We make nano-flow liquid chromatographs for research laboratories, whose staff now inject their samples by hand.
We need a cooled autosampler that stacks with our pump and detector. We plan to order 250 a year.

1. Hold at least 80 vials of 12 x 32 mm, or two microplates with the ANSI/SLAS footprint, or half of each; 0.6 kg of samples in all.
2. Draw 0.1 to 20 µL, in steps of 0.01 µL or finer, from capped vials and foil-sealed plates, without leaving a vacuum in them.
3. Hold no more than 3 µL between the sample and the injection point.
4. Inject into the pump's stream at up to 600 bar, and interrupt it for no more than 0.15 s. Our capillaries are 1/32 inch.
5. Keep the samples at 4 °C in a room of 25 °C, day and night.
6. Clean whatever touches the sample, inside and out, between samples, from at least 200 mL of wash liquid on board.
7. Stay within 340 mm wide, 650 mm deep and 400 mm high, and under 28 kg.
8. Carry 65 kg of our instruments on top.
9. Run on 230 V through an IEC C14 inlet, and draw 180 W at most. Serial link and triggers use nine-pin D-sub connectors.
10. Let one person change the samples from the front without tools. All sample handling must stop when the machine is opened. IEC 61010-1 applies.
11. Waste, leaks and condensate must run out by gravity, clear of the electrics.
12. Works cost: 4,500 euros at most, with tooling spread over the first two years.

# The design

**What the brief asks in numbers**

Two racks of 48 vials cover the capacity. The outermost vials then lie 158 mm apart across the machine and 105 mm apart along it. Instruments on top weigh 65 × 9.81 = 640 N, or 160 N a foot. At 250 machines a year, the cost aim rules out a moulded or cast housing. I choose folded sheet, milled plate and bought drives, and pay for moulds only where a shape needs them.

**Who moves, needle or samples?**

| Option | At the brief's limits | Verdict |
|---|---|---|
| Tray moves both ways | 190 mm tray + 158 mm stroke = 348 mm, over the 340 allowed | out |
| Needle moves both ways | an opening of 158 × 105 mm = 166 cm² over the cold samples | out |
| Tray moves along, needle across | a slot of 18 × 265 mm = 48 cm² | chosen |

The tray travels 150 mm and the head 220 mm. The head's travel also takes it to a wash port beside the tray, which passes the port with 2 mm to spare.

**Getting through the cap without a vacuum**

A sample needle runs inside an air needle, which a small pump feeds. A second motor for the air needle would cost a driver and more moving leads. Instead, two springs press its holder down from the needle slide. The holder lands after 39 mm, and the sample needle goes on alone for 31 mm, to 1 mm above the vial's floor. A sprung foot holds the vial down as the needles leave.

At full depth the springs give 2 × 0.545 N/mm × 67 mm = 73 N. With friction and piercing I allow 90 N.

Piercing also lifts the head. At mid-span, 30 N on one 8 mm rod of 284.5 mm bends it by at most 30 × 284.5³ / (48 × 200,000 × 201) = 0.36 mm. The needle stands 48 mm ahead of the rods, and the head's tilt adds about 0.2 mm there. The tip still keeps off the vial's floor and walls.

**Small volumes**

A 25 µL syringe with a 60 mm stroke has 0.417 mm² of bore. A 2 mm lead screw at 200 steps a turn gives 0.01 mm × 0.417 = 0.004 µL a step.

The needle has a 0.075 mm bore over 149 mm, or 0.66 µL. About 500 mm of 0.065 mm line adds 1.7 µL. The price is speed: water at 4 µL/min already takes about 0.9 bar of suction.

**What each axis needs**

| Axis | Needed | Available |
|---|---|---|
| Tray, 1.4 kg loaded | about 6 N at 2 m/s² with friction | 25 N; 0.2 N m on a 40 mm/turn belt stalls at 31 N |
| Head, about 1.2 kg | about 5 N, plus its cable loop | 25 N |
| Needles | 90 N | 160 N from 0.4 N m and a 4 mm lead |
| Syringe | 0.3 N at 7 bar, plus seal friction | 30 N |
| Injection valve | 0.6 N m | 1.3 N m through a 5:1 gearbox |
| Syringe valve | to be measured | 0.2 N m through a 50:1 gearbox |

Tray and head slide on pairs of 8 mm ground rods with polymer bushes. The injection valve's pin swings between two stops 60° apart; at 650°/s that takes 0.09 s.

**Keeping 4 °C with 180 W**

A compressor circuit has more capacity, but needs a condenser, pipework and a refrigerant charge. Two 40 mm Peltier modules fit between a finned cold sink and two black sinks at the rear, so I take those.

About 0.46 m² of foam at 2.4 W/m²K and 21 K leaks 23 W. Metal bridges bring my estimate to 29 W, before air exchange, condensation and the heat of the inner fan and the tray's motor. The modules should pump about 33 W. Acetal pads part the tray's cross bars from the walls, and a clear cover with foam on it closes the front.

**A frame that carries the stack**

Two walls of 1.52 mm galvanised steel stand on the base. Shelf, deck, bulkhead and bridge place themselves by tabs in the walls' slots. The top cover rests on the walls' flanges.

To leave the front open for samples, each wall ends in an arm that reaches 162 mm forward. A foot at its tip gives 160 N × 148 mm / 175 mm³ = about 140 MPa where the root's fillet ends, if the cover does not help. Soft galvanised sheet has little in hand there. So both walls are of galvanised S350GD: its yield of 350 MPa is 2.5 times that stress, though its tight bends need a trial.

**Materials and processes at 250 a year**

| Pieces | Material | Process and what it asks |
|---|---|---|
| Top cover, side panels, skirt | steel DC01, 1.21 mm | laser, brake, powder; open corner reliefs |
| Base, walls, shelf, deck, bulkhead, bridge | galvanised steel DX51D; walls S350GD | laser, brake; clinch nuts in place of tapped sheet |
| Door, apron, header | aluminium 5052 | laser, brake, powder |
| Front corner posts | ABS | moulded; 1° draft on the walls, open at the rear |
| Front cover's sides | ABS | routed; window corners take the cutter's radius |
| Rear panel | stainless 304 | punched, for its many vents |
| Tray, carriage, slides, syringe plates | aluminium 6061 | milled, bores reamed |
| Racks, rails | acetal | milled |
| Wash port, leak bin | PP | milled |
| Drip tray | PP | vacuum formed; sides at 45° |
| Insulation | foam | die-cut; through cuts only |
| Button housings, cable loop's clamps, bottle holder | PA12 | powder printed, no tooling |
| Heat sinks; cold sink | aluminium 6063 | skived; sawn from extrusion; seats skimmed |

**What I buy**

I buy the 690 bar valve head, syringe and valve, motors with screws, belts, bushes, fans, Peltier modules, friction hinges, the 200 W supply and all connectors.

**Leads and liquids that move**

The head's flat cable and air hose roll in one loop behind it. About 163 mm lies between the clamps; either end of travel takes 147. The sample line hangs free between needle slide and bridge.

A bin under the injection valve catches that valve's leaks. The drip tray falls 6 mm toward its drain. Waste, leaks and condensate each have an outlet at the front, and the supply and boards lie above the cold room.

**Building and servicing it**

The right wall lies on the bench and takes the tray axis, shelf, deck, bulkhead, head and bridge in turn. The left wall closes the frame; base, rails, cooler and covers follow.

For samples, the door swings up and the cooling cover slides out. For service, two side buttons free the whole front cover. With the sample needle out, a 4 mm key reaches the air needle's nut through the needle slide. The drip tray comes out only with the base.

**Check against the brief**

1. Samples: met; 96 vials or two plates, all within reach. One rack and one plate riser are fitted; a second of each comes in the box, for two of a kind. The 0.6 kg of samples is part of the tray's 1.4 kg, which asks 6 N of the drive's 25 N.
2. Volumes: the step is met at 0.004 µL. Accuracy and venting are to be tested. Drawing 20 µL takes at least 5 minutes.
3. Held volume: met by calculation at nominal bores, about 2.4 µL of the 3 allowed. Bores 12% too wide would use up the rest, so the order for needle and line must limit their tolerance.
4. Injection: the valve head is rated at 690 bar, and its ports take your 1/32 inch capillaries; 0.09 s is to be tested under pressure.
5. Cooling: missed until the foam is thicker, then to be tested; the weakest point. The margin of about 4 W must still cover air exchange, condensation, the inner fan and the tray's motor; in a warmer or damp room the samples will stay above 4 °C. The foam must grow thicker: at 1.8 W/m²K it would save 0.46 × 0.6 × 21 = 5.8 W. Where it fits has to be worked out; the case may still grow 40 mm in height.
6. Washing: a 250 mL bottle and a port that takes both needles; carry-over is to be tested.
7. Size: met; 303 mm wide over the screw heads, 326 with the auxiliary lead hanging, 580 deep from fan guard to drain, 360 high. Mass: the budget is 21 kg and my tally of parts 23.8 kg; to be weighed.
8. Stack: to be tested at the arms.
9. Power: 24 V × 6.7 A = 161 W, or 179 W from the mains at 90% efficiency. That is at the limit, so to be tested. The inlet and both nine-pin connectors are fitted.
10. Access: met; a full rack, 36 mm high, comes out through the 37.6 mm between sill pad and bottle holder. The stop is to be tested: as the door lifts, its two magnets leave two switches. By the first, the main board stops the run. The second cuts the motors of tray, head, needles, syringe and valves through a relay, so that a hung processor cannot drive a needle into a hand or crush a finger. The relay drops out 0.15 s late, the longest break the brief allows, or it could stop the injection valve halfway and block the pump's stream. There is no emergency stop; the mains rocker cuts all drives. IEC 61010-1 is to be tested.
11. Drainage: missed in part; nothing collects drips from the syringe, its valve or the wash bottle. A catch tray under the first two must drain through its own hose to the front; its room above the left rail has to be worked out. Under the bottle it would block the left rack's way out, so the bottle's holder must get a closed floor that drains into the tray. The rest has three outlets by gravity, to be tested with liquid. The tray's motor, its home switch and the inner fan work in the damp cold room, so they need watching.
12. Cost: not costed; the parts list has to be priced against the 4,500 euros before release. Folded sheet, printed small parts, one motor for both needles and injection moulds for the posts alone serve it.

One more point stays open: if the syringe jams, its drive can reach 150 N and bend the plate that holds the plunger. Either the motor's current must be limited, or the 1.52 mm plate must become thicker.

The model that follows still lacks what I ask for at the cold room, the syringe and the wash bottle. All three hold up its release, because the brief isn't met without them.

design.py (build123d, millimetres) builds the pieces and their assembly, and ends with product, the parts list, where each made piece names the folder of its shop programs. Its other words: bodies: what moves as one, the first standing still; joins: how the copies of a body hold; joints: a tree, each at 0 in the pose drawn; stops: copies that meet at the end of a range; couples: gears, screws, belts and cables; followers: pushed along until they touch; springs: their two ends; cables: drawn only; order: each copy with the way it comes from, and how far; show: about six seconds of the product at work; carries: the load of its use; yearly: how many are made in a year; spec: the ratings, loads, sizes and flows of such a product; drives: what moves each axis; tools: tool points with their payload; unit: two parts of one bought reducer or screw. Part 1 of 5:

FILE: design.py
"""X runs across the rear face, y from the rear to the front."""
from functools import cache
from math import cos, radians, sin, tan

from build123d import *


# Case
HALF, HEIGHT, CASE_END, FRONT = 150, 360, 488, 512
CORNER_R, SEAM = 24, 0.3
T_COVER, T_FRAME, BEND_R = 1.21, 1.52, 1.6  # gauges
COVER_BEND, FRAME_BEND = BEND_R + T_COVER, BEND_R + T_FRAME
PANEL_Z, COVER_Z, POST_SEAM_Z, SKIRT_Z = 10, 102, 185, 330
SIDE_END, RETURN_X, EAR_X = 296, 141, 136
LIP_Z, LIP = 345, 7.5
SLOT_X, SLOT_W, SLOT_Z = (-107, 0, 107), 14, (348.5, 353.5)
LANCE_W, LANCE_L, LANCE_Z = 12, 6.5, SLOT_Z[0] + SEAM + T_FRAME / 2
BUTTON_Y, BUTTON_Z, BUTTON_D, BUTTON_TRAVEL = 471, 345, 15, 3
BUTTON_BACK, BUTTON_SEAT, BUTTON_HEAD, BUTTON_STEM, BUTTON_RAMP = 130, 133, 144, 4, (2.7, 25)
TOP_SCREW, TOP_STANDOFF = (446, 344), 6.35
PANEL_SCREW_Y, SKIRT_SCREW_Y, LOW_SCREW_Z = 148, 310, 23
LUG_X, LUG_Z = 137, {-1: 227, 1: 182}
WINDOW, NOTCH = (366, 465, 204, 297), (347, 302)
T_SHELL, T_PANE, PANE_LAP = 3, 2, 6
POST_X, POST_FOOT, SKIRT_FRONT, COVER_PLAY = 121, COVER_Z + 0.7, 508, 0.8
T_POST, T_LAND, DRAFT, LAND_L, GUSSET, GUSSET_Z = 3, 1.3, 1, 10, (10, 1.4), range(165, 294, 32)
HINGE_X, HINGE_Y, HINGE_Z, HINGE_SCREWS, HINGE_STUDS = 95, 496, 354, [(-8, -21), (8, -21)], [(-14, -5), (14, -5)]
DOOR_HALF, DOOR_BACK, DOOR_Z, DOOR_WINDOW, DOOR_SWING, PULL, PULL_Z = POST_X - 0.4, 491.5, 105, (100, 215, 335), 106, (84, 32), 160
APRON_SCREWS, APRON_HALF, APRON_Y, APRON_Z = [(131, 132), (131, 150)], 138, 486.5, (COVER_Z + 0.6, 114)
HEADER_SCREWS, HEADER_Z = [(131, 307), (131, 325)], (300, 326, 344)
HOUSING_W, REED, REEDS_AT, REED_HOLES, REED_GAP = 20, (14, 23, 6), [(-108, 147), (-108, 177)], [(0, -7), (0, 7)], 5
DOOR_IN, SILL_TOP = FRONT - T_FRAME, APRON_Z[0] + T_FRAME
REED_Y, BRACKET_SCREWS = DOOR_IN - 2 * REED[2] - REED_GAP, [(-126, 462.5), (-126, 476.5)]
CATCH, CATCH_STUDS, CATCH_FLANGE, STRIKE = (26, 14, 8), [(-17.5, -7), (17.5, -7)], 2, (30, 8, 0.8)
PANEL_TOP, PANEL_SLIDE, PANEL_PLAY = SKIRT_Z - SEAM, 6, 0.25
CLAW_Y, TEE_Z, CLAW_NECK, CLAW_NOSE, CLAW_HEAD = (45, 150, 262), (140, 215, 285), 8, 5, 2.5
TRACK_Y, TRACK_L, TRACK_Z, RUNNER_L, RUNNER_Z, RUNNER_RAMP = 390, 186, (104, 116.5, 118.5), 180, (116.7, 126), 60

# Rear face
REAR_GAP, SIDE_GAP = 4, 5
REAR_Y = T_COVER + REAR_GAP
REAR_IN, REAR_SPLIT = REAR_Y + T_FRAME, 222
VENT_D, VENT_X, VENT_Z, VENT_PITCH = 4, -125.2, 229, (9.1, 9)
VENT_FIELDS = [(0, 0, 24, 5), (0.5, 0.5, 24, 2), (0, 5, 1, 1), (14, 5, 10, 1), (0, 7, 6, 3), (23, 7, 2, 3), (0, 10, 25, 2)]  # first column and row, columns, rows
BLANK_AT, BLANK, OPTION_SLOT, T_BLANK = (-37, 302.5), (80, 27), (70, 20), 0.76
DSUB_X, DSUB_RISE, DSUB_SCREWS, DSUB_CUT = (19, 59), 6.3, 25, (18, 10)  # DE-9, IEC 60807
MAINS_AT, MAINS_CUT = (107.5, 251.5), (27.5, 47.5)  # IEC 60320 C14 module
PANEL_SCREW_X, PANEL_SCREW_Z = (-126, 0, 126), 285

# Cooler
COOLER_X, COOLER_Z, SHROUD_W, SHROUD_H, SHROUD_Y = -30, 124, 221, 154, -29
SHROUD_TOP, SHROUD_FLANGE = COOLER_Z + SHROUD_H / 2, 214
FLANGE_SCREW_X, FLANGE_SCREW_Z, EDGE_SCREW_X = (-132, -30, 72), 208.5, (-82, 8, 80)
SINK_H, SINK_BASE, FIN, FIN_PITCH, FIN_H, FINS = 73.3, 10, 0.8, 2.5, 20, 30
SINK_RISE = SHROUD_H / 2 - T_FRAME - SINK_H / 2
SINK_Z = (COOLER_Z + SINK_RISE, COOLER_Z - SINK_RISE)
SINK_SCREW_X, CLAMP_Z, CLAMP_WASHERS, EDGE_SCREW_DEEP = 85, 27.5, (3, 1.5), 6
FAN, FAN_HOLES, FAN_DEEP, FAN_SCREW, INNER_FAN, INNER_FAN_HOLES = 120, 105, 25, 5, 80, 71.5
GUARD_RINGS, GUARD_FIRST, GUARD_PITCH, GUARD_WIRE = 8, 10.5, 6.6, 1.6
PELTIER, PELTIER_T, GASKET_PLY, GASKET_PLIES, GASKET_SQUEEZE = 40, 3.8, 12, 2, 0.3
COLD_Y = REAR_IN + GASKET_PLIES * GASKET_PLY * (1 - GASKET_SQUEEZE)
COLD_W, COLD_L, COLD_BASE, GASKET_L = 110, 145, 6, 162
GASKET_Y = (REAR_Y + 0.1, COLD_Y - GASKET_PLY * (1 - GASKET_SQUEEZE))  # the plies at their free thickness
COLD_FINS, COLD_FIN, COLD_FIN_H, COLD_FIN_PITCH, COLD_CHANNEL = 6, (1.8, 1.4), 36, 4.8, 8
FAN_LEAD_X, LEAD_BUSH, MODULE_LEADS, SEAT_STOCK = 36, 8, [z + 15 for z in SINK_Z], 0.5

# Chassis
FOOT_H, FOOT_D, FOOT_X, FOOT_Y, BASE_SCREW_Y = 12, 22, 135, (40, 460), 250
FLOOR = FOOT_H + T_FRAME
INSIDE, CEILING = HALF - T_COVER, HEIGHT - T_COVER
WALL_OUT = INSIDE - SIDE_GAP
WALL_IN = WALL_OUT - T_FRAME
WALL_END, TEE_END, ARM_END, ARM_Z, CHEEK_Z, FLANGE_X, BASE_RIM = 294, 301, 456, 337, 150, 127.5, 30
HOOK_AT, TIE_LUG_AT = (300, 318), (356, 329)
SHELF_Z, DECK_Z, DECK_END = 218, 276, 150
SHELF_TOP = SHELF_Z + T_FRAME
BULKHEAD_Y, ROOF_Z, ROOF_END = 232, 122, 304  # containers 47 high pass under the roof's liner
BRIDGE_Y, BRIDGE_Z = 400, 354
BRIDGE_FACE = BRIDGE_Y + T_FRAME
SHELF_SCREWS, DECK_SCREWS = [(40, 226.5), (170, 226.5)], [(40, 285), (130, 285)]
BULKHEAD_SCREWS, BRIDGE_SCREWS = [(222, 290), (222, 340)], [(350, 344), (385, 344)]
TAB_W, SHELF_TABS, DECK_TABS, BULKHEAD_TABS, BRIDGE_TAB = 8, (20, 205), (20, 144), (145, 260), 344.5
RAIL_SCREWS, HOLDER_SCREWS, STAY_SCREW = [(345, 111), (435, 111)], [(457, 131), (457, 144)], (391, 137)
REAR_FOOT_SCREWS, FRONT_SCREW_X = [(-90, 15), (90, 15)], (-40, 40)
WASTES, WASTE_D = [(100, 46), (-100, 46)], 6  # from the wash port and from the leak bin
DRAIN_AT, DRAIN_D, DRAIN_WALL, DRAIN_L, DRAIN_DEEP = (75, 24.6), 8, 1, 50, 20
PAD, FLOOR_PAD, BASE_FRONT = 10, 6, SKIRT_FRONT - T_COVER
FRONT_PAD_Y = BASE_FRONT - T_FRAME - PAD
PAN_Z, PAN_RIM, PAN_HALF, PAN_Y, T_PAN, PAN_REST_Y, PAN_LOW_Y = FLOOR + FLOOR_PAD, 33, 126, (20, 490), 1.9, 45, 473
LID_Y, LID_Z, T_LID, LID_HANDLE, LID_PAD = (322, 484), 116, 3, (120, 492, 18), (172, (330, 482))
SILL_PAD, SILL_SQUEEZE = 12, 0.4
RAIL_X, RAIL_Y, RAIL_Z, GROOVE, RAIL_TUBE_AT = 115, (319, 483), (106, 124), (4, 3.6), (126, 355)
HARNESS_Z, X_SENSOR_HOLE, POWER_HOLE, CLIP_AT = 347, (-85, 229), (128, 60), (280, 344)
CABLE_SLOT, HARNESS_SLOT, HEAD_SLOT = (132, 12), (100, 9), (32, 22)
CABLE_SLOT_AT, HARNESS_SLOTS_AT, HEAD_SLOT_AT = (-3, 205), [(-52, HARNESS_Z), (70, HARNESS_Z)], (-38, 327)
HOSE_D, FLAT_CABLE, LOOP_GRIP = 3, (10.2, 1), (0.7, 2.5)  # the clamps' grooves are shallower than cable and hose
LOOP_X, LOOP_Y, LOOP_Z, LOOP_LEGS = -4, (BULKHEAD_Y, 258.6), (325, 337.5), 126  # the loop's straight legs together; either end of the X travel takes 110
LOOP_CLAMP_W, LOOP_CLAMP_T, LOOP_CLAMP_Z, LOOP_SCREWS = 16, 5, (318, 341.5), [(-4, 333), (4, 333)]
LOOP_POST_Y, LOOP_POST_SCREWS = (255.3, 263.6), [(LOOP_X - 4, 259.5), (LOOP_X + 4, 259.5)]
TROUGH_X, TROUGH_END, TROUGH_SCREWS = (6, 138), 250, [(80, 309), (125, 309)]
DROP_Y, DROP_NOTCH = CABLE_SLOT_AT[1] + 3, (5, 6)
BRIDGE_HOLES, BUSH_HOLE, BUSH_BORE, CLINCH_HOLE, FIT = [(-70, 336), (6, 336)], 12.7, 9.5, 4.2, 0.02

# Motors and belts
NEMA, NEMA_L, NEMA_LONG, NEMA_HOLES, NEMA_PILOT = 42.3, 34, 40, 31, 22  # NEMA 17
PULLEY_R, BELT_R, BELT_W, BELT_TURN, PULLEY_HUB, BELT_SQUEEZE = 6.11, 6.9, 6, 40, 10, 0.12  # GT2, 20 teeth
BELT_OFF, ANCHOR_L, ANCHOR_T, ANCHOR_HOLES, CLAMP_HOLES = 10, 19, 12, [(-6, 6), (6, 6)], [(-3, 15.5), (3, 15.5)]
CLAMP_W, CLAMP_T, CLAMP_FLOOR, CLAMP_TEETH, TOOTH_GROOVE = 12, 4, PULLEY_R - BELT_R + BELT_SQUEEZE, range(-4, 5, 2), (1.2, 5.5, 0.8)  # GT2 teeth
ROD_D, ROD_L, BUSH_D, BUSH_FLANGE, BUFFER_T, ROD_FIT = 8, 2 * WALL_IN, 10, 1, 3, 0.03
SPIGOT_D, SPIGOT_L = 6, 1.4
GUIDE_D, GUIDE_BUSH_D, SCREW_D, NUT_D, NUT_HOLES, END_BEARING = 6, 8, 6.35, 10, 7.75, (4, 9, 4)
FORK_BEAM, FORK_FLAT_HOLE, FORK_SIDE_HOLE = 15, 7.5, 3

# Tray and Y axis
Y_TRAVEL, Y_ROD_X, Y_ROD_Z, Y_START = 150, 60, 50, 180
BAR_T, BAR_H, BAR_Z, BAR_SCREW, BAR_PAD = 19.05, 25.4, 34, 6.5, 3
BAR_END = WALL_IN - BAR_PAD
BAR_Y = (Y_START - BAR_T / 2, Y_START + ROD_L + BAR_T / 2)
BAR_MID, BAR_TOP = BAR_Z + BAR_H / 2, BAR_Z + BAR_H
Y_MID, Y_BELT, T_PLATE, PLATE_SCREW_X, PLATE_SCREW_Y = Y_START + ROD_L / 2, 720, 3.04, 18, -3
Y_MOTOR = BAR_Y[1] - (Y_BELT - BELT_TURN) / 2
TRAY_W, TRAY_L, TRAY_Z, TRAY_T, TRAY_FLOOR = 190, 140, 60, 6.35, 64
YOKE_W, YOKE_T, YOKE_H = 140, 16, 19
YOKE_Y = (ROD_L - Y_TRAVEL) / 2 - BUFFER_T - 1 - YOKE_T / 2
Y_FLAG = (-91.5, -64)
RACK_W, RACK_L, RACK_H, RACK_X = 85.48, 127.76, 24, 45  # ANSI/SLAS 1 microplate footprint
NEST, NEST_R, NEST_DEEP, NEST_LEAD = (86.2, 128.5), 1.5, TRAY_Z + TRAY_T - TRAY_FLOOR, 0.8  # takes the largest plate and the sharpest corner of SLAS 1
RISER_H, RISER_RIM, MICROPLATE_H, MICROPLATE_PITCH = 20, 1.7, 14.35, 9  # ANSI/SLAS 2 and 4
WELL_D, WELL_DEEP, WELL_PITCH, WELLS = 12.2, 21, (13.7, 15), (6, 8)  # 12 x 32 vials
VIAL_Z = TRAY_FLOOR + RACK_H - WELL_DEEP
VIAL_TOP = VIAL_Z + 33

# Needle head, X and Z axes
X_TRAVEL, X_ROD_Y, X_ROD_Z, X_BELT_Z, X_BELT, X_MOTOR, X_ANCHOR, X_FLAG_Z = 220, 264, (170, 265), 242, 540, -120.5, 4.5, 180
X_IDLER = X_MOTOR + (X_BELT - BELT_TURN) / 2
X_SWITCH_SCREW = (FORK_FLAT_HOLE - FORK_BEAM - X_TRAVEL / 2, X_FLAG_Z)
HEAD_W, CARRIAGE_Y, CARRIAGE_Z, T_END = 56, (255, 274), (149, 290), 8
X_BELT_Y = CARRIAGE_Y[0] - BELT_OFF
Z_TRAVEL, Z_LEAD, Z_Y, Z_ROD_X, NEEDLE_Y = 70, 4, 285, 19, 312
SLIDE_Z, HOLDER_Z, SLIDE_BACK, SPRING_SEAT = (258, 282), (189, 213), 275.5, 195
AIR_TRAVEL = HOLDER_Z[0] - BUSH_FLANGE - CARRIAGE_Z[0]
TOP_PLATE_SCREWS, FOOT_PLATE_SCREWS = [(-20, 259.5), (20, 259.5)], [(-20, 264), (20, 264)]
Z_FLAG, LIFT_RODS, LIFT_D = (-22, 303), [(-11, 299.5), (11, 299.5)], 5
STRIPPER_X, STRIPPER_Z, STRIPPER_TRAVEL, STRIPPER_PIN = 11, (130, 134, 139), 25, 4
NEEDLE_TIP, AIR_TIP, AIR_D, AIR_BORE, HUB_Z, AIR_PORT_Z = 139, 133, 1.6, 1, (183, 191, 205), 197
AIR_TOP, AIR_BEVEL, HUB_BORES, HUB_RINGS, HUB_GROOVE, GLAND = AIR_TIP + 62, 60, (5, 6), (193, 200), (0.8, 1.4), (2.5, 1.3)
AIR_THREAD, AIR_NUT_H, AIR_SOCKET = HOLDER_Z[1] - HUB_Z[2] + 0.5, 16, (4, 4)  # for a 4 mm hexagon key
SEAL_LEAD, SEAL_LEADS = 20, [(202.5, 7, HUB_BORES[1]), (195.5, HUB_BORES[1], HUB_BORES[0])]  # ISO 3601-2 lead-ins: the angle; each one's height, mouth and bore
HOSE_AT, HOSE_R, HOSE_LOW = (-24.5, 296), 14, 145.5
LINE_D, LINE_R, LINE_Z, LINE_KNEE, LINE_TURN, LINE_DIP, LINE_EYE = 0.8, 15, 304, 290, 130, 65, (47, 55)  # the sample line's way over its guide
GUIDE_SCREW, GUIDE_FOOT, LINE_BUSH_AT, LINE_BUSH = (21.5, 302), 3, (12, 265), 5
HEAD_BOARD, HEAD_BOARD_Z, HEAD_BOARD_HOLES = (56, 34), 287, [(-12, -9), (12, -9)]
WASH_X, WASH_Y, WASH_TOP, WASH_SCREWS = 108, (276, 290, 324), 104, [(-5, 283), (5, 283)]
WASH_DEEP, WEIR, WASH_CUP, WASH_DRAIN, WASH_INLET = 35, (4, 2), (2, 300), (2, 83), (5, 93)
HEAD_X, TRAY_Y = RACK_X - WELL_PITCH[0] / 2, NEEDLE_Y + WELL_PITCH[1] / 2

# Syringe and valves
SYRINGE_X, SYRINGE_TRAVEL, SYRINGE_LEAD, SYRINGE_SCREW_Y, SYRINGE_ROD_Y = 118, 60, 2, 373, 391
SYRINGE_Z, PLUNGER_Z, SYRINGE_FLAG_Y, SYRINGE_PLATE_SCREW, PLUNGER_SUNK = (133, 235), (195, 204, 227), 355, 8.5, 6
PLUNGER_BUTTON, PLUNGER_FLOAT, PLUNGER_LIFT, KEEPER_SCREWS = (8, 6), 2.2, 0.2, [(-3.3, 405.2), (3.3, 405.2)]
SELECTOR_Z, SELECTOR, SELECTOR_DEEP, SELECTOR_HOLES = 316, 26, 28, [(-9, -9), (9, 9)]
SYRINGE_Y = BRIDGE_FACE + SELECTOR_DEEP / 2
SELECTOR_GAP, SELECTOR_POSTS, GEARMOTOR_HOLES, DISC_Y, DISC_SCREWS = 20, 18, 8.5, BRIDGE_Y - 6, (-7, 3)
DISC_NOTCHES = {0: 1.4, 45: 4.5, 90: 1.4, 180: 1.4}  # angle and width
VALVE_X, VALVE_Z, VALVE_SWING, VALVE_D, VALVE_L, VALVE_FACE = -32, 305, 60, 53, 26, 42
VALVE_BORE, VALVE_FLOOR, VALVE_PIN_AT, VALVE_SET_AT, VALVE_BOLT_R, VALVE_FORK_R = 35, 4, 14, 7, 22, 48
COUPLING_D, COUPLING_Z, KEYWAY = 16, (3, 11, 19), (2, 4)  # DIN 6885 key 2 x 2 in a shaft of 6
GEARBOX_L, GEARBOX_BOLT_R, GEARBOX_BOLTS = 29, 14, (45, 135, 225, 315)
PORT_R, PORT_TILT, PORT_L, PORT_THREAD = 2, 25, 17, (3.5, 0.635)  # 6-40 ports for 1/32 inch tubing
BIN_AT, BIN, BIN_TILT, BIN_SCREW_X, BIN_FLOOR = (-24, 248), (94, 94, 18), 3, 30, -3  # it leans toward its drain
BIN_WALLS, BIN_DRAIN, LEAK_HOSE_X = (13, 10, 3), (22, -3), -127  # the walls at the drain, at the rear and elsewhere
BOTTLE_AT, BOTTLE_D, BOTTLE_Z = (107, 457), 56, 157  # a full rack lifts out between the sill pad and its holder
BOTTLE_CUP = 12  # deep; the bottle lifts over the rim with its cap under the buffer tubing

# Electrics
T_BOARD, MAIN_STANDOFF, COOLER_STANDOFF = 1.6, 16, 8
MAIN_BOARD, MAIN_AT = (244, 132), (0, REAR_IN + 66)
MAIN_HOLES = [(x, y) for x in (-116, -2, 116) for y in (-46, 44)]
MAIN_Z = DECK_Z + MAIN_STANDOFF
DSUB_Z = MAIN_Z + T_BOARD + DSUB_RISE
MAIN_ROW, MAIN_POWER, DSUB_ROW = 59, (112, -13), 9.12 - MAIN_BOARD[1] / 2
RELAY, RELAY_AT = (19, 15.5, 15.5), (85, -13)
POWER_PINS, CUT_OUT_PINS, POWER_PLUG_H = (3.96, 1.7), (7.92, 1.7), 14  # JST VH, two ways and three without the middle pin: pitch and hole
SUPPLY_PINS, SUPPLY_PLUG_H = (5.5, 1.4), 23  # Molex Mini-Fit Jr
MAIN_PLUGS = {"motor stop": (-118, 2), "X motor": (-108, 4), "cover": (-96, 2), "X home": (-85, 3), "aux": (-74, 2), "load": (-62, 3), "valve motor": (-32, 4), "inject": (-10, 3), "head": (8, 8),
              "cooler": (27, 6), "Y motor": (42, 4), "Y home": (54, 3), "compressor": (66, 2), "selector home": (77, 3), "syringe motor": (88, 4), "syringe home": (99, 3), "selector motor": (110, 2)}
COOLER_BOARD, COOLER_AT, COOLER_BOARD_Z = (120, 56), (-10, 160), SHELF_Z + COOLER_STANDOFF
COOLER_HOLES = [(x, y) for x in (-55, 55) for y in (-23, 10)]
COOLER_ROW, COOLER_LINK, COOLER_POWER = 21, (37, 2), (42, -20)
MODULE_PLUGS, CUT_OUT_PLUG = {"lower module": -14, "upper module": -2}, 34
PROBE_PLUGS, FAN_PLUGS = {"cold probe": -47, "hot probe": 22}, {"inner fan": -38, "outer fan": 12}
COOLER_HEAVY, COOLER_PLUGS = MODULE_PLUGS | {"cut-out": CUT_OUT_PLUG}, PROBE_PLUGS | FAN_PLUGS
HEAD_ROW, HEAD_PLUGS = 9, {"stripper": (-22.5, 3), "Z home": (-12.5, 3), "Z motor": (-1.5, 4), "flat cable": (15, 8)}
SUPPLY, SUPPLY_AT, SUPPLY_SCREWS = (179, 99, 30), (-45, 70), [(-39, 0), (39, 0)]
PUMP_AT, PUMP_MOUNTS, EARTH_AT, T_TAG = (95, 170), (-33, 33), (75, 75), 0.8
EARTH_Z = (SHELF_TOP + T_TAG, SHELF_TOP + 2 * T_TAG + 3.2)  # the two tags

# Threads: pitch and clearance hole
PITCH, CLEAR = {3: 0.5, 4: 0.7, 5: 0.8, 6: 1}, {3: 3.4, 4: 4.5}
X, Y, Z = Vector(1, 0, 0), Vector(0, 1, 0), Vector(0, 0, 1)
SIDES, CUT = (-1, 1), Mode.SUBTRACT
SKETCH_ON = {"x": (Plane.YZ, 1, X), "y": (Plane.XZ, -1, Y), "z": (Plane.XY, 1, Z)}


# ---------------------------------------------------------------- features

def facing(point, way, x=None):
    """A place whose z axis points along way."""
    return Plane(point, x_dir=x, z_dir=way).location


def polar(r, angle, z=0):
    return Vector(r * cos(radians(angle)), r * sin(radians(angle)), z)


def square(pitch, u=0, v=0):
    return [(u + a * pitch / 2, v + b * pitch / 2) for a in SIDES for b in SIDES]


def prism(axis, outline, a0, a1, mode=Mode.ADD):
    """Extrudes an outline of corners (u, v) or (u, v, radius) along x, y or z."""
    plane, sign, way = SKETCH_ON[axis]
    with BuildSketch(plane.offset(sign * a0)) as sketch:
        Polygon(*[c[:2] for c in outline], align=None)
        for u, v, r in (c for c in outline if len(c) > 2 and c[2]):
            fillet(sketch.vertices().sort_by_distance((u, v, 0))[0], r)
    extrude(sketch.sketch, amount=a1 - a0, dir=way, mode=mode)


def block(xs, ys, zs, r=0, axis="z", mode=Mode.ADD):
    """A block between pairs of coordinates, with its edges along axis rounded."""
    (u0, u1), (v0, v1), (a0, a1) = map(sorted, {"x": (ys, zs, xs), "y": (xs, zs, ys), "z": (xs, ys, zs)}[axis])
    prism(axis, [(u0, v0, r), (u1, v0, r), (u1, v1, r), (u0, v1, r)], a0, a1, mode)


def drafted(xs, zs, y, depth, draft=DRAFT, mode=Mode.ADD):
    """A block that stands on the plane at y and narrows along its depth."""
    w, h, inset = xs[1] - xs[0], zs[1] - zs[0], abs(depth) * tan(radians(draft))
    with Locations((sum(xs) / 2, y + depth / 2, sum(zs) / 2)):
        Wedge(w, abs(depth), h, inset, inset, w - inset, h - inset, rotation=(0, 0, 180 * (depth < 0)), mode=mode)


def span(size, middle=0):
    return middle - size / 2, middle + size / 2


def fold(axis, corners, t, a0, a1, r=BEND_R):
    """Bent sheet: the corners follow one face, and the metal lies to their left."""
    points = [Vector(*c) for c in corners]
    ways = [(b - a).normalized() for a, b in zip(points, points[1:])]
    lefts = [Z.cross(w) for w in ways]
    near, far = [(*corners[0], 0)], [(*tuple(points[0] + lefts[0] * t)[:2], 0)]
    for k, point in enumerate(points[1:-1]):
        outer = ways[k].cross(ways[k + 1]).Z > 0
        mitre = point + (lefts[k] + lefts[k + 1]) * (t / (1 + lefts[k].dot(lefts[k + 1])))
        near.append((point.X, point.Y, r + t * outer))
        far.append((mitre.X, mitre.Y, r + t * (not outer)))
    prism(axis, near + [corners[-1], tuple(points[-1] + lefts[-1] * t)[:2]] + far[::-1], a0, a1)


def turned(profile, points=((0, 0, 0),), way=Z, mode=Mode.ADD):
    """Revolves a profile of (radius, height) about way at each point."""
    solid = Solid.revolve(Face(Wire.make_polygon([(r, 0, h) for r, h in profile])), 360, Axis.Z)
    with Locations(*[facing(p, way) for p in points]):
        add(solid, mode=mode)


def pegs(points, way, d, length, mode=Mode.ADD):
    with Locations(*[facing(p, way) for p in points]):
        Cylinder(d / 2, length, align=(Align.CENTER, Align.CENTER, Align.MIN), mode=mode)


def holes(points, way, d, depth):
    pegs(points, way, d, depth, CUT)


def ring(inner, outer, z0, z1, mode=Mode.ADD):
    turned([(inner / 2, z0), (outer / 2, z0), (outer / 2, z1), (inner / 2, z1)], mode=mode)


def point_of(d):
    """Height of a 118 degree drill point."""
    return d / 2 / tan(radians(59))


def drilled(points, way, d, depth):
    turned([(0, 0), (d / 2, 0), (d / 2, depth), (0, depth + point_of(d))], points, way, CUT)


def tapped(points, way, d, depth, pitch=None):
    """Blind thread, with two pitches of drilled hole behind it."""
    pitch = pitch or PITCH[d]
    core, end = round(d - pitch, 1), depth + 2 * pitch
    turned([(0, 0), (d / 2, 0), (d / 2, depth), (core / 2, depth), (core / 2, end), (0, end + point_of(core))], points, way, CUT)


def reamed(points, way, d, depth, lead=0.3, far_lead=0.3):
    """Through bore with lead-in chamfers."""
    r = d / 2
    end = [(r, depth - far_lead), (r + far_lead, depth)] if far_lead else [(r, depth)]
    turned([(0, 0), (r + lead, 0), (r, lead), *end, (0, depth)], points, way, CUT)


def dowel_holes(points, way, d, depth, lead=0.3):
    """Blind, and reamed for a press fit."""
    r = (d - FIT) / 2
    turned([(0, 0), (r + lead, 0), (r, lead), (r, depth), (0, depth + point_of(d))], points, way, CUT)


def counterbored(points, way, depth, sunk):
    """For an M3 cap screw."""
    turned([(0, 0), (3, 0), (3, sunk), (CLEAR[3] / 2, sunk), (CLEAR[3] / 2, depth), (0, depth)], points, way, CUT)


def countersunk(points, way, depth):
    """For an ISO 10642 M3 screw."""
    turned([(0, 0), (3.4, 0), (CLEAR[3] / 2, 1.7), (CLEAR[3] / 2, depth), (0, depth)], points, way, CUT)


def on_x(x, points):
    return [(x, u, v) for u, v in points]


def on_y(y, points):
    return [(u, y, v) for u, v in points]


def on_z(z, points):
    return [(u, v, z) for u, v in points]


def to_side(side):
    """Pieces are drawn for the +x side; this mirrors the one under way for the other."""
    if side < 0:
        mirror(about=Plane.YZ, mode=Mode.REPLACE)


# ---------------------------------------------------------------- covers

def make_top_cover():
    with BuildPart() as cover:
        fold("y", [(HALF, SKIRT_Z), (HALF, HEIGHT), (-HALF, HEIGHT), (-HALF, SKIRT_Z)], T_COVER, COVER_BEND, CASE_END)
        fold("x", [(10, HEIGHT), (0, HEIGHT), (0, LIP_Z), (-LIP, LIP_Z - LIP)], T_COVER, *span(2 * EAR_X - 0.4))
        tips = [e for e in cover.edges() if e.center().Y < 0.5 - LIP and abs(e.length - T_COVER) < 0.01]
        fillet(tips, 5)
        for side in SIDES:  # the rear corners are folded ears with an open relief
            ear = [(side * EAR_X, 0), (side * HALF, 0), (side * HALF, 10)]
            fold("z", ear[::side], T_COVER, SKIRT_Z, HEIGHT - COVER_BEND - 1)
            block((side * EAR_X, side * (HALF - COVER_BEND - 1)), (0, T_COVER), (SKIRT_Z, HEIGHT))
        for x in SLOT_X:
            block(span(SLOT_W, x), (-1, 2), SLOT_Z, 1.5, "y", CUT)
        holes([(-HALF, BUTTON_Y, BUTTON_Z)], X, BUTTON_D + 1, 2 * HALF)
        holes(on_x(-HALF, [TOP_SCREW]), X, CLEAR[3], 2 * HALF)
    return cover.part


def side_panel(side):
    """Claws on its top flange and tees on its front flange go through the wall, and catch behind it as the panel slides forward"""
    with BuildPart() as panel:
        top, relief, edge, back = PANEL_TOP, COVER_BEND + 1, WALL_OUT + PANEL_PLAY, WALL_IN - PANEL_PLAY
        tip, corner = back - CLAW_HEAD, SIDE_END - relief
        fold("z", [(RETURN_X, 0), (HALF, 0), (HALF, corner)], T_COVER, PANEL_Z, top - relief)  # the folded corners have open reliefs
        block((RETURN_X, HALF - relief), (0, T_COVER), (PANEL_Z, top))
        block((INSIDE, HALF), (corner, SIDE_END), (PANEL_Z, BASE_RIM - 1))
        fold("y", [(HALF, top - 10), (HALF, top), (edge, top)], T_COVER, relief, corner)
        fold("z", [(HALF, corner - 10), (HALF, SIDE_END), (edge, SIDE_END)], T_COVER, BASE_RIM + 0.5, top - relief)
        for y in CLAW_Y:
            neck, nose = y + CLAW_NECK, y + CLAW_NECK + CLAW_NOSE
            prism("z", [(edge, y), (edge, neck), (back, neck), (back, nose - 2), (back - 1, nose), (tip, nose), (tip, y)], top - T_COVER, top)
        for z in TEE_Z:
            block((back, edge), (SIDE_END - T_COVER, SIDE_END), span(CLAW_NECK, z))
            block((tip, back), (SIDE_END - T_COVER, SIDE_END), span(CLAW_NECK + CLAW_NOSE, z), 0.8, "y")
        low, high = span(10, LUG_Z[side])
        prism("y", [(RETURN_X, low), (RETURN_X, high), (LUG_X - 4.5, high, 4), (LUG_X - 4.5, low, 4)], 0, T_COVER)
        holes([(LUG_X, 0, LUG_Z[side])], Y, CLEAR[3], T_COVER)
        holes([(HALF, PANEL_SCREW_Y, LOW_SCREW_Z)], -X, CLEAR[3], T_COVER)
        to_side(side)
    return panel.part


def make_right_panel():
    return side_panel(-1)


def make_left_panel():
    return side_panel(1)


def make_front_skirt():
    with BuildPart() as skirt:
        start = SIDE_END + SEAM
        fold("z", [(HALF, start), (HALF, SKIRT_FRONT), (-HALF, SKIRT_FRONT), (-HALF, start)], T_COVER, PANEL_Z, COVER_Z, CORNER_R - T_COVER)
        holes([(-HALF, SKIRT_SCREW_Y, LOW_SCREW_Z)], X, CLEAR[3], 2 * HALF)
        holes([(x, SKIRT_FRONT, LOW_SCREW_Z) for x in FRONT_SCREW_X], -Y, CLEAR[3], T_COVER)
        holes(on_y(SKIRT_FRONT, WASTES), -Y, WASTE_D + 3, T_COVER)
        holes(on_y(SKIRT_FRONT, [DRAIN_AT]), -Y, DRAIN_D + 3, T_COVER)
    return skirt.part


def cover_side(side):
    with BuildPart() as plate:
        rear, top, low, shoulder = SIDE_END + SEAM, SKIRT_Z + 4.5, COVER_Z + SEAM, SKIRT_Z - COVER_PLAY
        prism("x", [(rear, low + 1.5), (rear + 6, low), (CASE_END, low), (CASE_END, top), (NOTCH[0], top), (*NOTCH, 8), (rear, NOTCH[1])], HALF - T_SHELL, HALF)
        rebate = [(NOTCH[0], shoulder - 1.5), (NOTCH[0] + 6, shoulder), (CASE_END, shoulder), (CASE_END, top), (NOTCH[0], top)]
        prism("x", rebate, INSIDE - 0.2, HALF, CUT)  # tongue that runs inside the top cover, and lead-ins at foot and shoulder
        block((HALF - T_SHELL, HALF), WINDOW[:2], WINDOW[2:], 2.5, "x", CUT)  # corners rounded by the cutter
        to_side(side)
    return plate.part


def make_right_cover_side():
    return cover_side(-1)


def make_left_cover_side():
    return cover_side(1)


def track_section():
    """Its top slopes at 45 degrees toward the wall."""
    (low, foot, top), face = TRACK_Z, WALL_OUT + T_SHELL
    return [(WALL_OUT, low), (face, low), (face, top), (WALL_OUT + top - foot, top), (WALL_OUT, foot)]


def make_cover_track():
    """About y = 0. The front cover's runner slides in the vee between it and the wall, which holds the cover's foot both ways."""
    with BuildPart() as track:
        prism("y", track_section(), *span(TRACK_L))
        countersunk(on_x(WALL_OUT + T_SHELL, shifted((-TRACK_Y, 0), RAIL_SCREWS)), -X, T_SHELL)
    return track.part


def runner_section():
    (low, top), shell = RUNNER_Z, HALF - T_SHELL
    return [(shell - T_SHELL, low), (shell, low + T_SHELL), (shell, top), (shell - T_SHELL, top)]


def make_cover_runner():
    """About y = 0; it is bonded to the cover side, and its slanted end rides up onto the track."""
    with BuildPart() as runner:
        (low, top), end = RUNNER_Z, RUNNER_L / 2
        prism("y", runner_section(), -end, end)
        for side in SIDES:
            prism("x", [(side * end, top), (side * end, low), (side * (end - (top - low) * tan(radians(RUNNER_RAMP))), low)], WALL_OUT, HALF, CUT)
    return runner.part


def pane(width, height):
    with BuildPart() as sheet:
        block(span(width + 2 * PANE_LAP), span(height + 2 * PANE_LAP), (0, T_PANE), 3)
    return sheet.part


def make_side_pane():
    return pane(WINDOW[1] - WINDOW[0], WINDOW[3] - WINDOW[2])


def make_door_pane():
    return pane(2 * DOOR_WINDOW[0], DOOR_WINDOW[2] - DOOR_WINDOW[1])


def gussets():
    """They carry the bonding land into the post."""
    with BuildPart() as ribs:
        land, rear, (deep, thick) = HALF - T_SHELL - T_LAND, CASE_END - LAND_L + 0.5, GUSSET
        for z in GUSSET_Z:
            drafted((land - deep, land + 0.5), span(thick, z), rear, FRONT - rear, -0.6)
        inside = [(land - 1.5, rear), (land + 0.6, rear), (land + 0.6, FRONT - 1.5, CORNER_R - 3), (POST_X, FRONT - 1.5), (POST_X, CASE_END), (land - deep, CASE_END)]
        prism("z", inside, COVER_Z, HEIGHT, Mode.INTERSECT)
    return ribs.part


def post_hollow():
    """The room in a post, with its corners rounded by half the wall."""
    with BuildPart() as hollow:
        (left, right), floor = (POST_X + T_POST, HALF - T_SHELL - T_LAND), FRONT - T_POST
        upright = lambda x: hollow.edges().filter_by(Axis.Z).sort_by_distance((x, floor, POST_SEAM_Z))[0]
        drafted((left, right), (POST_FOOT + T_POST, HEIGHT - T_POST), CASE_END, floor - CASE_END)
        fillet(upright(right), CORNER_R - 1.5 - T_POST)
        ends = [edge for edge in hollow.edges() if edge.length < FRONT - CASE_END + right - left and edge.center().Y > CASE_END + 0.1]
        fillet([upright(left), *ends], T_POST / 2)
    return hollow.part


def corner_post(side):
    """The mould parts at its open rear face."""
    hollow, ribs = post_hollow(), gussets()
    with BuildPart() as post:
        deep, shell, groove = FRONT - CASE_END, HALF - T_SHELL, 2 * SEAM
        drafted((POST_X, HALF), (POST_FOOT, HEIGHT), CASE_END, deep)
        fillet(post.edges().filter_by(Axis.Z).sort_by_distance((HALF, FRONT, POST_SEAM_Z))[0], CORNER_R - 1)
        add(hollow, mode=CUT)
        floor = [(HALF - groove, CASE_END), (HALF - groove - deep * tan(radians(DRAFT)), FRONT - groove, CORNER_R - 1 - groove), (POST_X, FRONT - groove)]
        prism("z", floor + [(POST_X, FRONT + 1), (HALF + 1, FRONT + 1), (HALF + 1, CASE_END)], *span(groove, POST_SEAM_Z), CUT)
        drafted((shell - T_LAND, shell), (CHEEK_Z + 4, SKIRT_Z - 14), CASE_END, -LAND_L, 0.6)  # bonding land for the cover side
        add(ribs)
        drafted((POST_X - 4, POST_X + 1), (POST_SEAM_Z + 10, POST_SEAM_Z + 20), CASE_END, DOOR_BACK - CASE_END)  # door stop
        boss, screws = FRONT - T_POST - APRON_Y, on_y(APRON_Y, APRON_SCREWS + HEADER_SCREWS)
        turned([(0, 0), (2.8, 0), (3.1, boss), (0, boss)], screws, Y)  # screw bosses
        turned([(0, 0), (1.15, 0), (1.15, 9), (1, 18), (0, 18)], screws, Y, CUT)
        to_side(side)
    return post.part


def make_right_post():
    return corner_post(-1)


def make_left_post():
    return corner_post(1)


def make_button_housing():
    """About y = 0; its foot is bonded to the cover side."""
    with BuildPart() as housing:
        shell, low = HALF - T_SHELL, SKIRT_Z + 5
        prism("y", [(shell, low - 17), (shell, HEIGHT - 3), (BUTTON_BACK, HEIGHT - 3), (BUTTON_BACK, low), (shell - 4, low, 3), (shell - 4, low - 17)], *span(HOUSING_W))
        for d, x in ((BUTTON_D + 0.5, BUTTON_HEAD - BUTTON_TRAVEL), (8, BUTTON_SEAT)):
            holes([(shell, 0, BUTTON_Z)], -X, d, shell - x)
        block((BUTTON_BACK, BUTTON_SEAT), span(BUTTON_STEM + 0.5), span(BUTTON_STEM + 0.5, BUTTON_Z), mode=CUT)
    return housing.part


def both_sides(points):
    return [(side * x, z) for side in SIDES for x, z in points]


def at_hinges(points):
    return [(side * HINGE_X + u, HINGE_Z + v) for side in SIDES for u, v in points]


def catch_studs():
    return shifted((0, DOOR_IN - STRIKE[2]), CATCH_STUDS)


def make_apron():
    """The door's sill, in front of the cold room's foam; its ears tie the feet of the posts together."""
    with BuildPart() as apron:
        (low, waist), back, sill, top = APRON_Z, APRON_Y - T_FRAME, POST_X - SEAM, APRON_SCREWS[1][1] + 6
        fold("x", [(back, waist), (back, low), (FRONT, low)], T_FRAME, -sill, sill)
        ear = [(sill, low + FRAME_BEND + 1), (APRON_HALF, low + FRAME_BEND + 1, 2), (APRON_HALF, top, 2), (POST_X + 2, top, 2), (POST_X + 2, waist, 2), (sill, waist)]
        for side in SIDES:
            prism("y", [(side * x, *rest) for x, *rest in ear], back, APRON_Y)
        holes(on_y(APRON_Y, both_sides(APRON_SCREWS)), -Y, CLEAR[3], T_FRAME)
        holes(on_z(low, catch_studs()), Z, 3, T_FRAME)
    return apron.part


def make_switch_bracket():
    """Holds the reed switches face to face with the door's magnets; its slots set the gap."""
    with BuildPart() as bracket:
        (x, z), low, rail_x = REEDS_AT[1], RAIL_Z[1], BRACKET_SCREWS[0][0]
        fold("x", [(RAIL_Y[1] - 10, low), (REED_Y, low), (REED_Y, z + 14)], T_FRAME, *span(REED[0] + 2, x))
        prism("z", [(rail_x - 5, RAIL_Y[1] - 27, 2), (x + REED[0] / 2 + 1, RAIL_Y[1] - 27, 2), (x + REED[0] / 2 + 1, RAIL_Y[1]), (rail_x - 5, RAIL_Y[1], 2)], low, low + T_FRAME)
        for u, v in BRACKET_SCREWS:
            block(span(CLEAR[3], u), span(CLEAR[3] + 4, v), (low, low + T_FRAME), 1.6, mode=CUT)
        nut_holes("Switch bracket")
    return bracket.part


def make_header():
    """Ties the heads of the posts together, and carries the door's hinges."""
    with BuildPart() as header:
        (ends, low, top), half = HEADER_Z, POST_X + 2
        fold("x", [(APRON_Y, low), (APRON_Y, top), (APRON_Y - 11, top)], T_FRAME, -half, half)
        neck = top - FRAME_BEND - 1
        ear = [(HINGE_X, low), (half, low, 16), (half, ends), (APRON_HALF, ends), (APRON_HALF, neck), (HINGE_X, neck)]  # the round corner takes a pull on the door
        for side in SIDES:
            prism("y", [(side * x, *rest) for x, *rest in ear], APRON_Y - T_FRAME, APRON_Y)
        holes(on_y(APRON_Y, both_sides(HEADER_SCREWS) + at_hinges(HINGE_SCREWS)), -Y, CLEAR[3], T_FRAME)
    return header.part


def make_door():
    with BuildPart() as door:
        half, low = DOOR_HALF, DOOR_Z
        fold("z", [(half, DOOR_BACK), (half, FRONT), (-half, FRONT), (-half, DOOR_BACK)], T_FRAME, low, HEIGHT - FRAME_BEND - 1)
        for side in SIDES:
            block((side * half, side * (half - T_FRAME)), (DOOR_BACK, FRONT - FRAME_BEND - 1), (low, HEIGHT))
        fold("x", [(FRONT, HEIGHT - 10), (FRONT, HEIGHT), (CASE_END + 1.2, HEIGHT)], T_FRAME, FRAME_BEND - half, half - FRAME_BEND)
        block(span(2 * DOOR_WINDOW[0]), (FRONT - 2, FRONT), DOOR_WINDOW[1:], 3, "y", CUT)
        block(span(PULL[0]), (FRONT - 2, FRONT), span(PULL[1], PULL_Z), 3, "y", CUT)
        holes(on_y(FRONT, at_hinges(HINGE_STUDS)), -Y, 3, T_FRAME)
    return door.part


def make_button():
    """Along z from the head's underside; the square stem keeps it from turning, and carries an E-clip."""
    with BuildPart() as button:
        r, top, clip, (drop, angle) = BUTTON_D / 2, HALF + 1 - BUTTON_HEAD, BUTTON_BACK - BUTTON_HEAD, BUTTON_RAMP
        turned([(0, top), (r - 0.8, top), (r, top - 0.8), (r, 0), (1.6, 0), (1.6, clip - 0.7), (2, clip - 0.7), (2, clip - 2.3), (1.7, clip - 2.6), (0, clip - 2.6)])
        block(span(BUTTON_STEM), span(BUTTON_STEM), (clip, 0))
        prism("y", [(-r, top - drop), (drop / tan(radians(angle)) - r, top), (-r, top)], -r, r, CUT)  # the top cover's edge rides up this ramp
    return button.part


def make_foot():
    with BuildPart() as foot:
        r = FOOT_D / 2
        turned([(3.5, 0), (r - 2, 0), (r, FOOT_H - 2), (r, FOOT_H), (CLEAR[3] / 2, FOOT_H), (CLEAR[3] / 2, 7), (3.5, 7)])
    return foot.part


# ---------------------------------------------------------------- rear face and cooler

def vents():
    return [(VENT_X + (i0 + i) * VENT_PITCH[0], VENT_Z + (j0 + j) * VENT_PITCH[1]) for i0, j0, columns, rows in VENT_FIELDS for i in range(columns) for j in range(rows)]


def rear_panel_screws():
    jacks = [(x + side * DSUB_SCREWS / 2, DSUB_Z) for x in DSUB_X for side in SIDES]
    return jacks + [(x, PANEL_SCREW_Z) for x in PANEL_SCREW_X] + [(-LUG_X, LUG_Z[-1])]


def rear_panel_windows():
    return [(BLANK_AT, OPTION_SLOT), (MAINS_AT, MAINS_CUT), *[((x, DSUB_Z), DSUB_CUT) for x in DSUB_X]]

def make_rear_panel():
    with BuildPart() as panel:
        with BuildSketch(Plane.XZ.offset(-REAR_Y)):
            with Locations((0, (REAR_SPLIT + CEILING - 2) / 2)):
                Rectangle(2 * WALL_OUT, CEILING - 2 - REAR_SPLIT)
            with Locations(*vents()):
                Circle(VENT_D / 2, mode=CUT)
            with Locations(*rear_panel_screws()):
                Circle(CLEAR[3] / 2, mode=CUT)
            for at, size in rear_panel_windows():
                with Locations(at):
                    Rectangle(*size, mode=CUT)
        extrude(amount=T_FRAME, dir=Y)
        tip = REAR_Y + T_FRAME / 2 - LANCE_L
        for x in SLOT_X:  # lanced tabs reach into the top cover's slots and hold its rear down
            block(span(LANCE_W, x), (REAR_Y, REAR_IN), (LANCE_Z - LANCE_L, LANCE_Z), mode=CUT)
            block(span(LANCE_W, x), (tip, REAR_IN), span(T_FRAME, LANCE_Z))
    return panel.part


def make_option_blank():
    with BuildPart() as blank:
        block(span(BLANK[0]), span(BLANK[1]), (0, T_BLANK), 1.5)
    return blank.part


def cooler_points(dx):
    return [(COOLER_X + side * dx, z) for z in SINK_Z for side in SIDES]


def clamp_heights(middle=0):
    """A screw stands close above and below each Peltier module, in line with the cold sink's fins."""
    return [middle + a * SINK_RISE + b * CLAMP_Z for a in SIDES for b in SIDES]


def make_rear_plate():
    with BuildPart() as plate:
        top = REAR_SPLIT - SEAM
        fold("x", [(18, top), (REAR_Y, top), (REAR_Y, FLOOR), (21, FLOOR)], T_FRAME, 1 - FLANGE_X, FLANGE_X - 1)
        block(span(2 * WALL_OUT), (REAR_Y, REAR_IN), (FLOOR + FRAME_BEND, top - FRAME_BEND))
        for z in SINK_Z:  # windows for the Peltier modules and their screws
            block(span(PELTIER + 10, COOLER_X), (REAR_Y, REAR_IN), span(2 * CLAMP_Z + 9, z), 3, "y", CUT)
        holes(on_y(REAR_Y, cooler_points(SINK_SCREW_X) + [(FLANGE_SCREW_X[0], FLANGE_SCREW_Z), (LUG_X, LUG_Z[1])]), Y, CLEAR[3], T_FRAME)
        holes([(FAN_LEAD_X, REAR_Y, COOLER_Z)], Y, LEAD_BUSH, T_FRAME)
        nut_holes("Rear plate")
    return plate.part


def edge_screws(side):
    """Through the shroud's top (1) or bottom (-1) into the edge of a heat sink."""
    return [(COOLER_X + side * x, REAR_Y - EDGE_SCREW_DEEP, COOLER_Z + side * SHROUD_H / 2) for x in EDGE_SCREW_X]


def make_shroud():
    with BuildPart() as shroud:
        face, low = REAR_Y - T_FRAME, SHROUD_TOP - SHROUD_H
        fold("x", [(face, SHROUD_FLANGE), (face, SHROUD_TOP), (SHROUD_Y, SHROUD_TOP), (SHROUD_Y, low), (REAR_Y - SEAM, low)], T_FRAME, *span(SHROUD_W, COOLER_X))
        holes([(COOLER_X, SHROUD_Y, COOLER_Z)], Y, FAN - 4, T_FRAME)
        holes(on_y(SHROUD_Y, square(FAN_HOLES, COOLER_X, COOLER_Z)), Y, FAN_SCREW + 0.3, T_FRAME)
        holes([(FAN_LEAD_X, SHROUD_Y, COOLER_Z)], Y, LEAD_BUSH, T_FRAME)
        holes([(x, face, FLANGE_SCREW_Z) for x in FLANGE_SCREW_X], Y, CLEAR[3], T_FRAME)
        for side in SIDES:
            holes(edge_screws(side), Z * -side, CLEAR[3], T_FRAME)
    return shroud.part


def make_heat_sink():
    """Base on z = 0, fins along x; the edge at +y takes the shroud's screws."""
    with BuildPart() as sink:
        block(span(SHROUD_W), span(SINK_H), (0, SINK_BASE))
        with Locations((0, 0, SINK_BASE)), GridLocations(0, FIN_PITCH, 1, FINS):
            Box(SHROUD_W, FIN, FIN_H, align=(Align.CENTER, Align.CENTER, Align.MIN))
        tapped([(side * x, side * y, 0) for x, y in ((SINK_SCREW_X, 0), (0, CLAMP_Z)) for side in SIDES], Z, 3, 7)
        tapped([(x, SINK_H / 2, EDGE_SCREW_DEEP) for x in EDGE_SCREW_X], -Y, 3, 7.5)
    return sink.part


def make_cold_block():
    with BuildPart() as spacer:
        block(span(PELTIER), span(PELTIER), (0, COLD_Y - REAR_Y - PELTIER_T), 1)
    return spacer.part


def cold_sink_section():
    """From each edge to the middle: a screw rib, the tapered fins, and a channel for the clamp screws."""
    top, (root, tip) = COLD_BASE + COLD_FIN_H, COLD_FIN
    fins = [((COLD_CHANNEL + root) / 2 + k * COLD_FIN_PITCH, root, tip) for k in reversed(range(COLD_FINS))]
    half = [(COLD_W / 2, 0), (COLD_W / 2, COLD_BASE)]
    for x, low, high in [(INNER_FAN_HOLES / 2, 6, 6), *fins]:
        half += [(x + low / 2, COLD_BASE), (x + high / 2, top), (x - high / 2, top), (x - low / 2, COLD_BASE)]
    return half + [(-x, z) for x, z in half[::-1]]


def make_cold_sink():
    with BuildPart() as sink:
        prism("y", cold_sink_section(), *span(COLD_L))
        holes([(0, y, 0) for y in clamp_heights()], Z, 4, COLD_BASE)
        tapped(on_z(COLD_BASE + COLD_FIN_H, square(INNER_FAN_HOLES)), -Z, 3, 7)
    return sink.part


def make_cooler_gasket():
    """One of two plies that the cold sink squeezes; the modules' leads lie in the foam."""
    with BuildPart() as gasket:
        zs = (0, GASKET_PLY)
        block(span(COLD_W), span(GASKET_L), zs)
        for side in SIDES:
            block(span(PELTIER + 0.4), span(PELTIER + 0.4, side * SINK_RISE), zs, mode=CUT)
            block(span(GASKET_PLY), span(2 * CLAMP_Z + 5, side * SINK_RISE), zs, mode=CUT)
    return gasket.part


def make_rear_pad():
    with BuildPart() as pad:
        ys = (REAR_IN, REAR_IN + PAD)
        block(span(2 * FLANGE_X - 2), ys, (PAN_Z, SHELF_Z - PAD - 3))
        block((COOLER_X - COLD_W / 2, FAN_LEAD_X + 6), ys, span(GASKET_L, COOLER_Z), mode=CUT)
        holes(on_y(REAR_IN, cooler_points(SINK_SCREW_X)), Y, 10, PAD)
        block((FAN_LEAD_X, 84), ys, (SINK_Z[0] - 8, SINK_Z[0] + 24), mode=CUT)  # room for cut-out and probe
    return pad.part


def make_rear_liner():
    """A second ply, from side pad to side pad, over the rear pad's recesses; the cooler's leads lie in its notches."""
    with BuildPart() as liner:
        ys, edge = (REAR_IN + PAD, REAR_IN + 2 * PAD), COOLER_X + COLD_W / 2
        block(span(2 * (WALL_IN - PAD)), ys, (PAN_RIM + SEAM, SHELF_Z))
        block(span(COLD_W + 0.4, COOLER_X), ys, span(GASKET_L + 0.4, COOLER_Z), mode=CUT)
        for z in (*MODULE_LEADS, COOLER_Z):
            block((edge, FAN_LEAD_X + 3), ys, span(5, z), mode=CUT)
    return liner.part


# ---------------------------------------------------------------- chassis

def foot_points():
    return [(side * FOOT_X, y) for side in SIDES for y in FOOT_Y]


def from_inside(x, points):
    """On the inner faces of two flanges that stand at +x and -x."""
    return [(on_x(side * x, points), X * -side) for side in SIDES]


def wall_nuts(side):
    rear = [(side * LUG_X, LUG_Z[side])] + [(FLANGE_SCREW_X[0], FLANGE_SCREW_Z)] * (side < 0)
    return [([(side * FOOT_X, y, FLOOR + T_FRAME) for y in (*FOOT_Y, BASE_SCREW_Y)], Z), (on_y(REAR_IN + T_FRAME, rear), Y)]


@cache
def clinch_nuts():
    """For each sheet, rows of nuts: where they stand, and the way their bodies point."""
    inner, selector = WALL_IN - T_FRAME, (SYRINGE_X, SELECTOR_Z)
    bridge_front = shifted(selector, [(side * SELECTOR_POSTS, 0) for side in SIDES] + [(0, FORK_SIDE_HOLE - 25)])
    bridge_back = selector_screws() + [valve_point(VALVE_FORK_R - FORK_SIDE_HOLE, side * VALVE_SWING / 2) for side in SIDES]
    return {
        "Base": [*from_inside(INSIDE - T_FRAME, [(y, LOW_SCREW_Z) for y in (PANEL_SCREW_Y, SKIRT_SCREW_Y)]), ([(x, BASE_FRONT - T_FRAME, LOW_SCREW_Z) for x in FRONT_SCREW_X], -Y)],
        "Right wall": wall_nuts(-1),
        "Left wall": wall_nuts(1),
        "Shelf": [*from_inside(inner, SHELF_SCREWS), ([(PUMP_AT[0] + x, PUMP_AT[1], SHELF_Z) for x in PUMP_MOUNTS], -Z)],
        "Board deck": [*from_inside(inner, DECK_SCREWS), ([(x, REAR_IN + T_FRAME, PANEL_SCREW_Z) for x in PANEL_SCREW_X], Y)],
        "Bulkhead": [*from_inside(inner, BULKHEAD_SCREWS), (on_y(BULKHEAD_Y - T_FRAME, [X_SWITCH_SCREW, *shifted((LOOP_X, 0), LOOP_SCREWS), *TROUGH_SCREWS]), -Y)],
        "Bridge": [*from_inside(inner, BRIDGE_SCREWS), (on_x(inner, [STAY_SCREW]), -X), (on_y(BRIDGE_FACE, bridge_front), Y), (on_y(BRIDGE_Y, bridge_back), -Y)],
        "Rear plate": [([(x, REAR_IN, FLANGE_SCREW_Z) for x in FLANGE_SCREW_X[1:]], Y), (on_z(FLOOR + T_FRAME, REAR_FOOT_SCREWS), Z)],
        "Switch bracket": [(on_y(REED_Y - T_FRAME, [hole for at in REEDS_AT for hole in shifted(at, REED_HOLES)]), -Y)],
    }


def nut_holes(sheet):
    for points, way in clinch_nuts()[sheet]:
        holes(points, -way, CLINCH_HOLE, T_FRAME)


def frame_tabs():
    """For each cross sheet, its tabs as (ys, zs): they stand in slots of both walls, and place it before its screws go in."""
    return {
        "Shelf": [(span(TAB_W, y), (SHELF_Z, SHELF_TOP)) for y in SHELF_TABS],
        "Board deck": [(span(TAB_W, y), (DECK_Z, DECK_Z + T_FRAME)) for y in DECK_TABS],
        "Bulkhead": [((BULKHEAD_Y - T_FRAME, BULKHEAD_Y), span(TAB_W, z)) for z in BULKHEAD_TABS],
        "Bridge": [((BRIDGE_Y, BRIDGE_FACE), span(TAB_W, BRIDGE_TAB))],
    }


def tabs(sheet, axis):
    for ys, zs in frame_tabs()[sheet]:
        block(span(2 * WALL_OUT), ys, zs, 0.6, axis)


def make_base():
    with BuildPart() as base:
        end, lip, relief = CASE_END - 8, 112, 1.6
        fold("y", [(-INSIDE, BASE_RIM), (-INSIDE, FOOT_H), (INSIDE, FOOT_H), (INSIDE, BASE_RIM)], T_FRAME, REAR_IN, end)
        fold("x", [(end, FOOT_H), (BASE_FRONT, FOOT_H), (BASE_FRONT, 56)], T_FRAME, -lip, lip)
        inner, flat = INSIDE - FRAME_BEND - 1, BASE_FRONT - FRAME_BEND - 1
        corner = [(inner, end), (inner, end + relief), (INSIDE - SEAM, end + relief), (INSIDE - SEAM, BASE_FRONT - SEAM, CORNER_R - T_COVER - SEAM), (lip + relief, BASE_FRONT - SEAM), (lip + relief, flat)]
        prism("z", corner + [(-x, *rest) for x, *rest in corner[::-1]], FOOT_H, FLOOR)  # the floor follows the skirt round its corners
        holes(on_z(FOOT_H, foot_points() + REAR_FOOT_SCREWS + [(side * FOOT_X, BASE_SCREW_Y) for side in SIDES]), Z, CLEAR[3], T_FRAME)
        holes(on_y(BASE_FRONT, WASTES), -Y, WASTE_D + 0.1, T_FRAME)
        holes(on_y(BASE_FRONT, [DRAIN_AT]), -Y, DRAIN_D + 0.8, T_FRAME)
        nut_holes("Base")
    return base.part


def bar_screws():
    return [(y, BAR_MID + side * BAR_SCREW) for y in BAR_Y for side in SIDES]
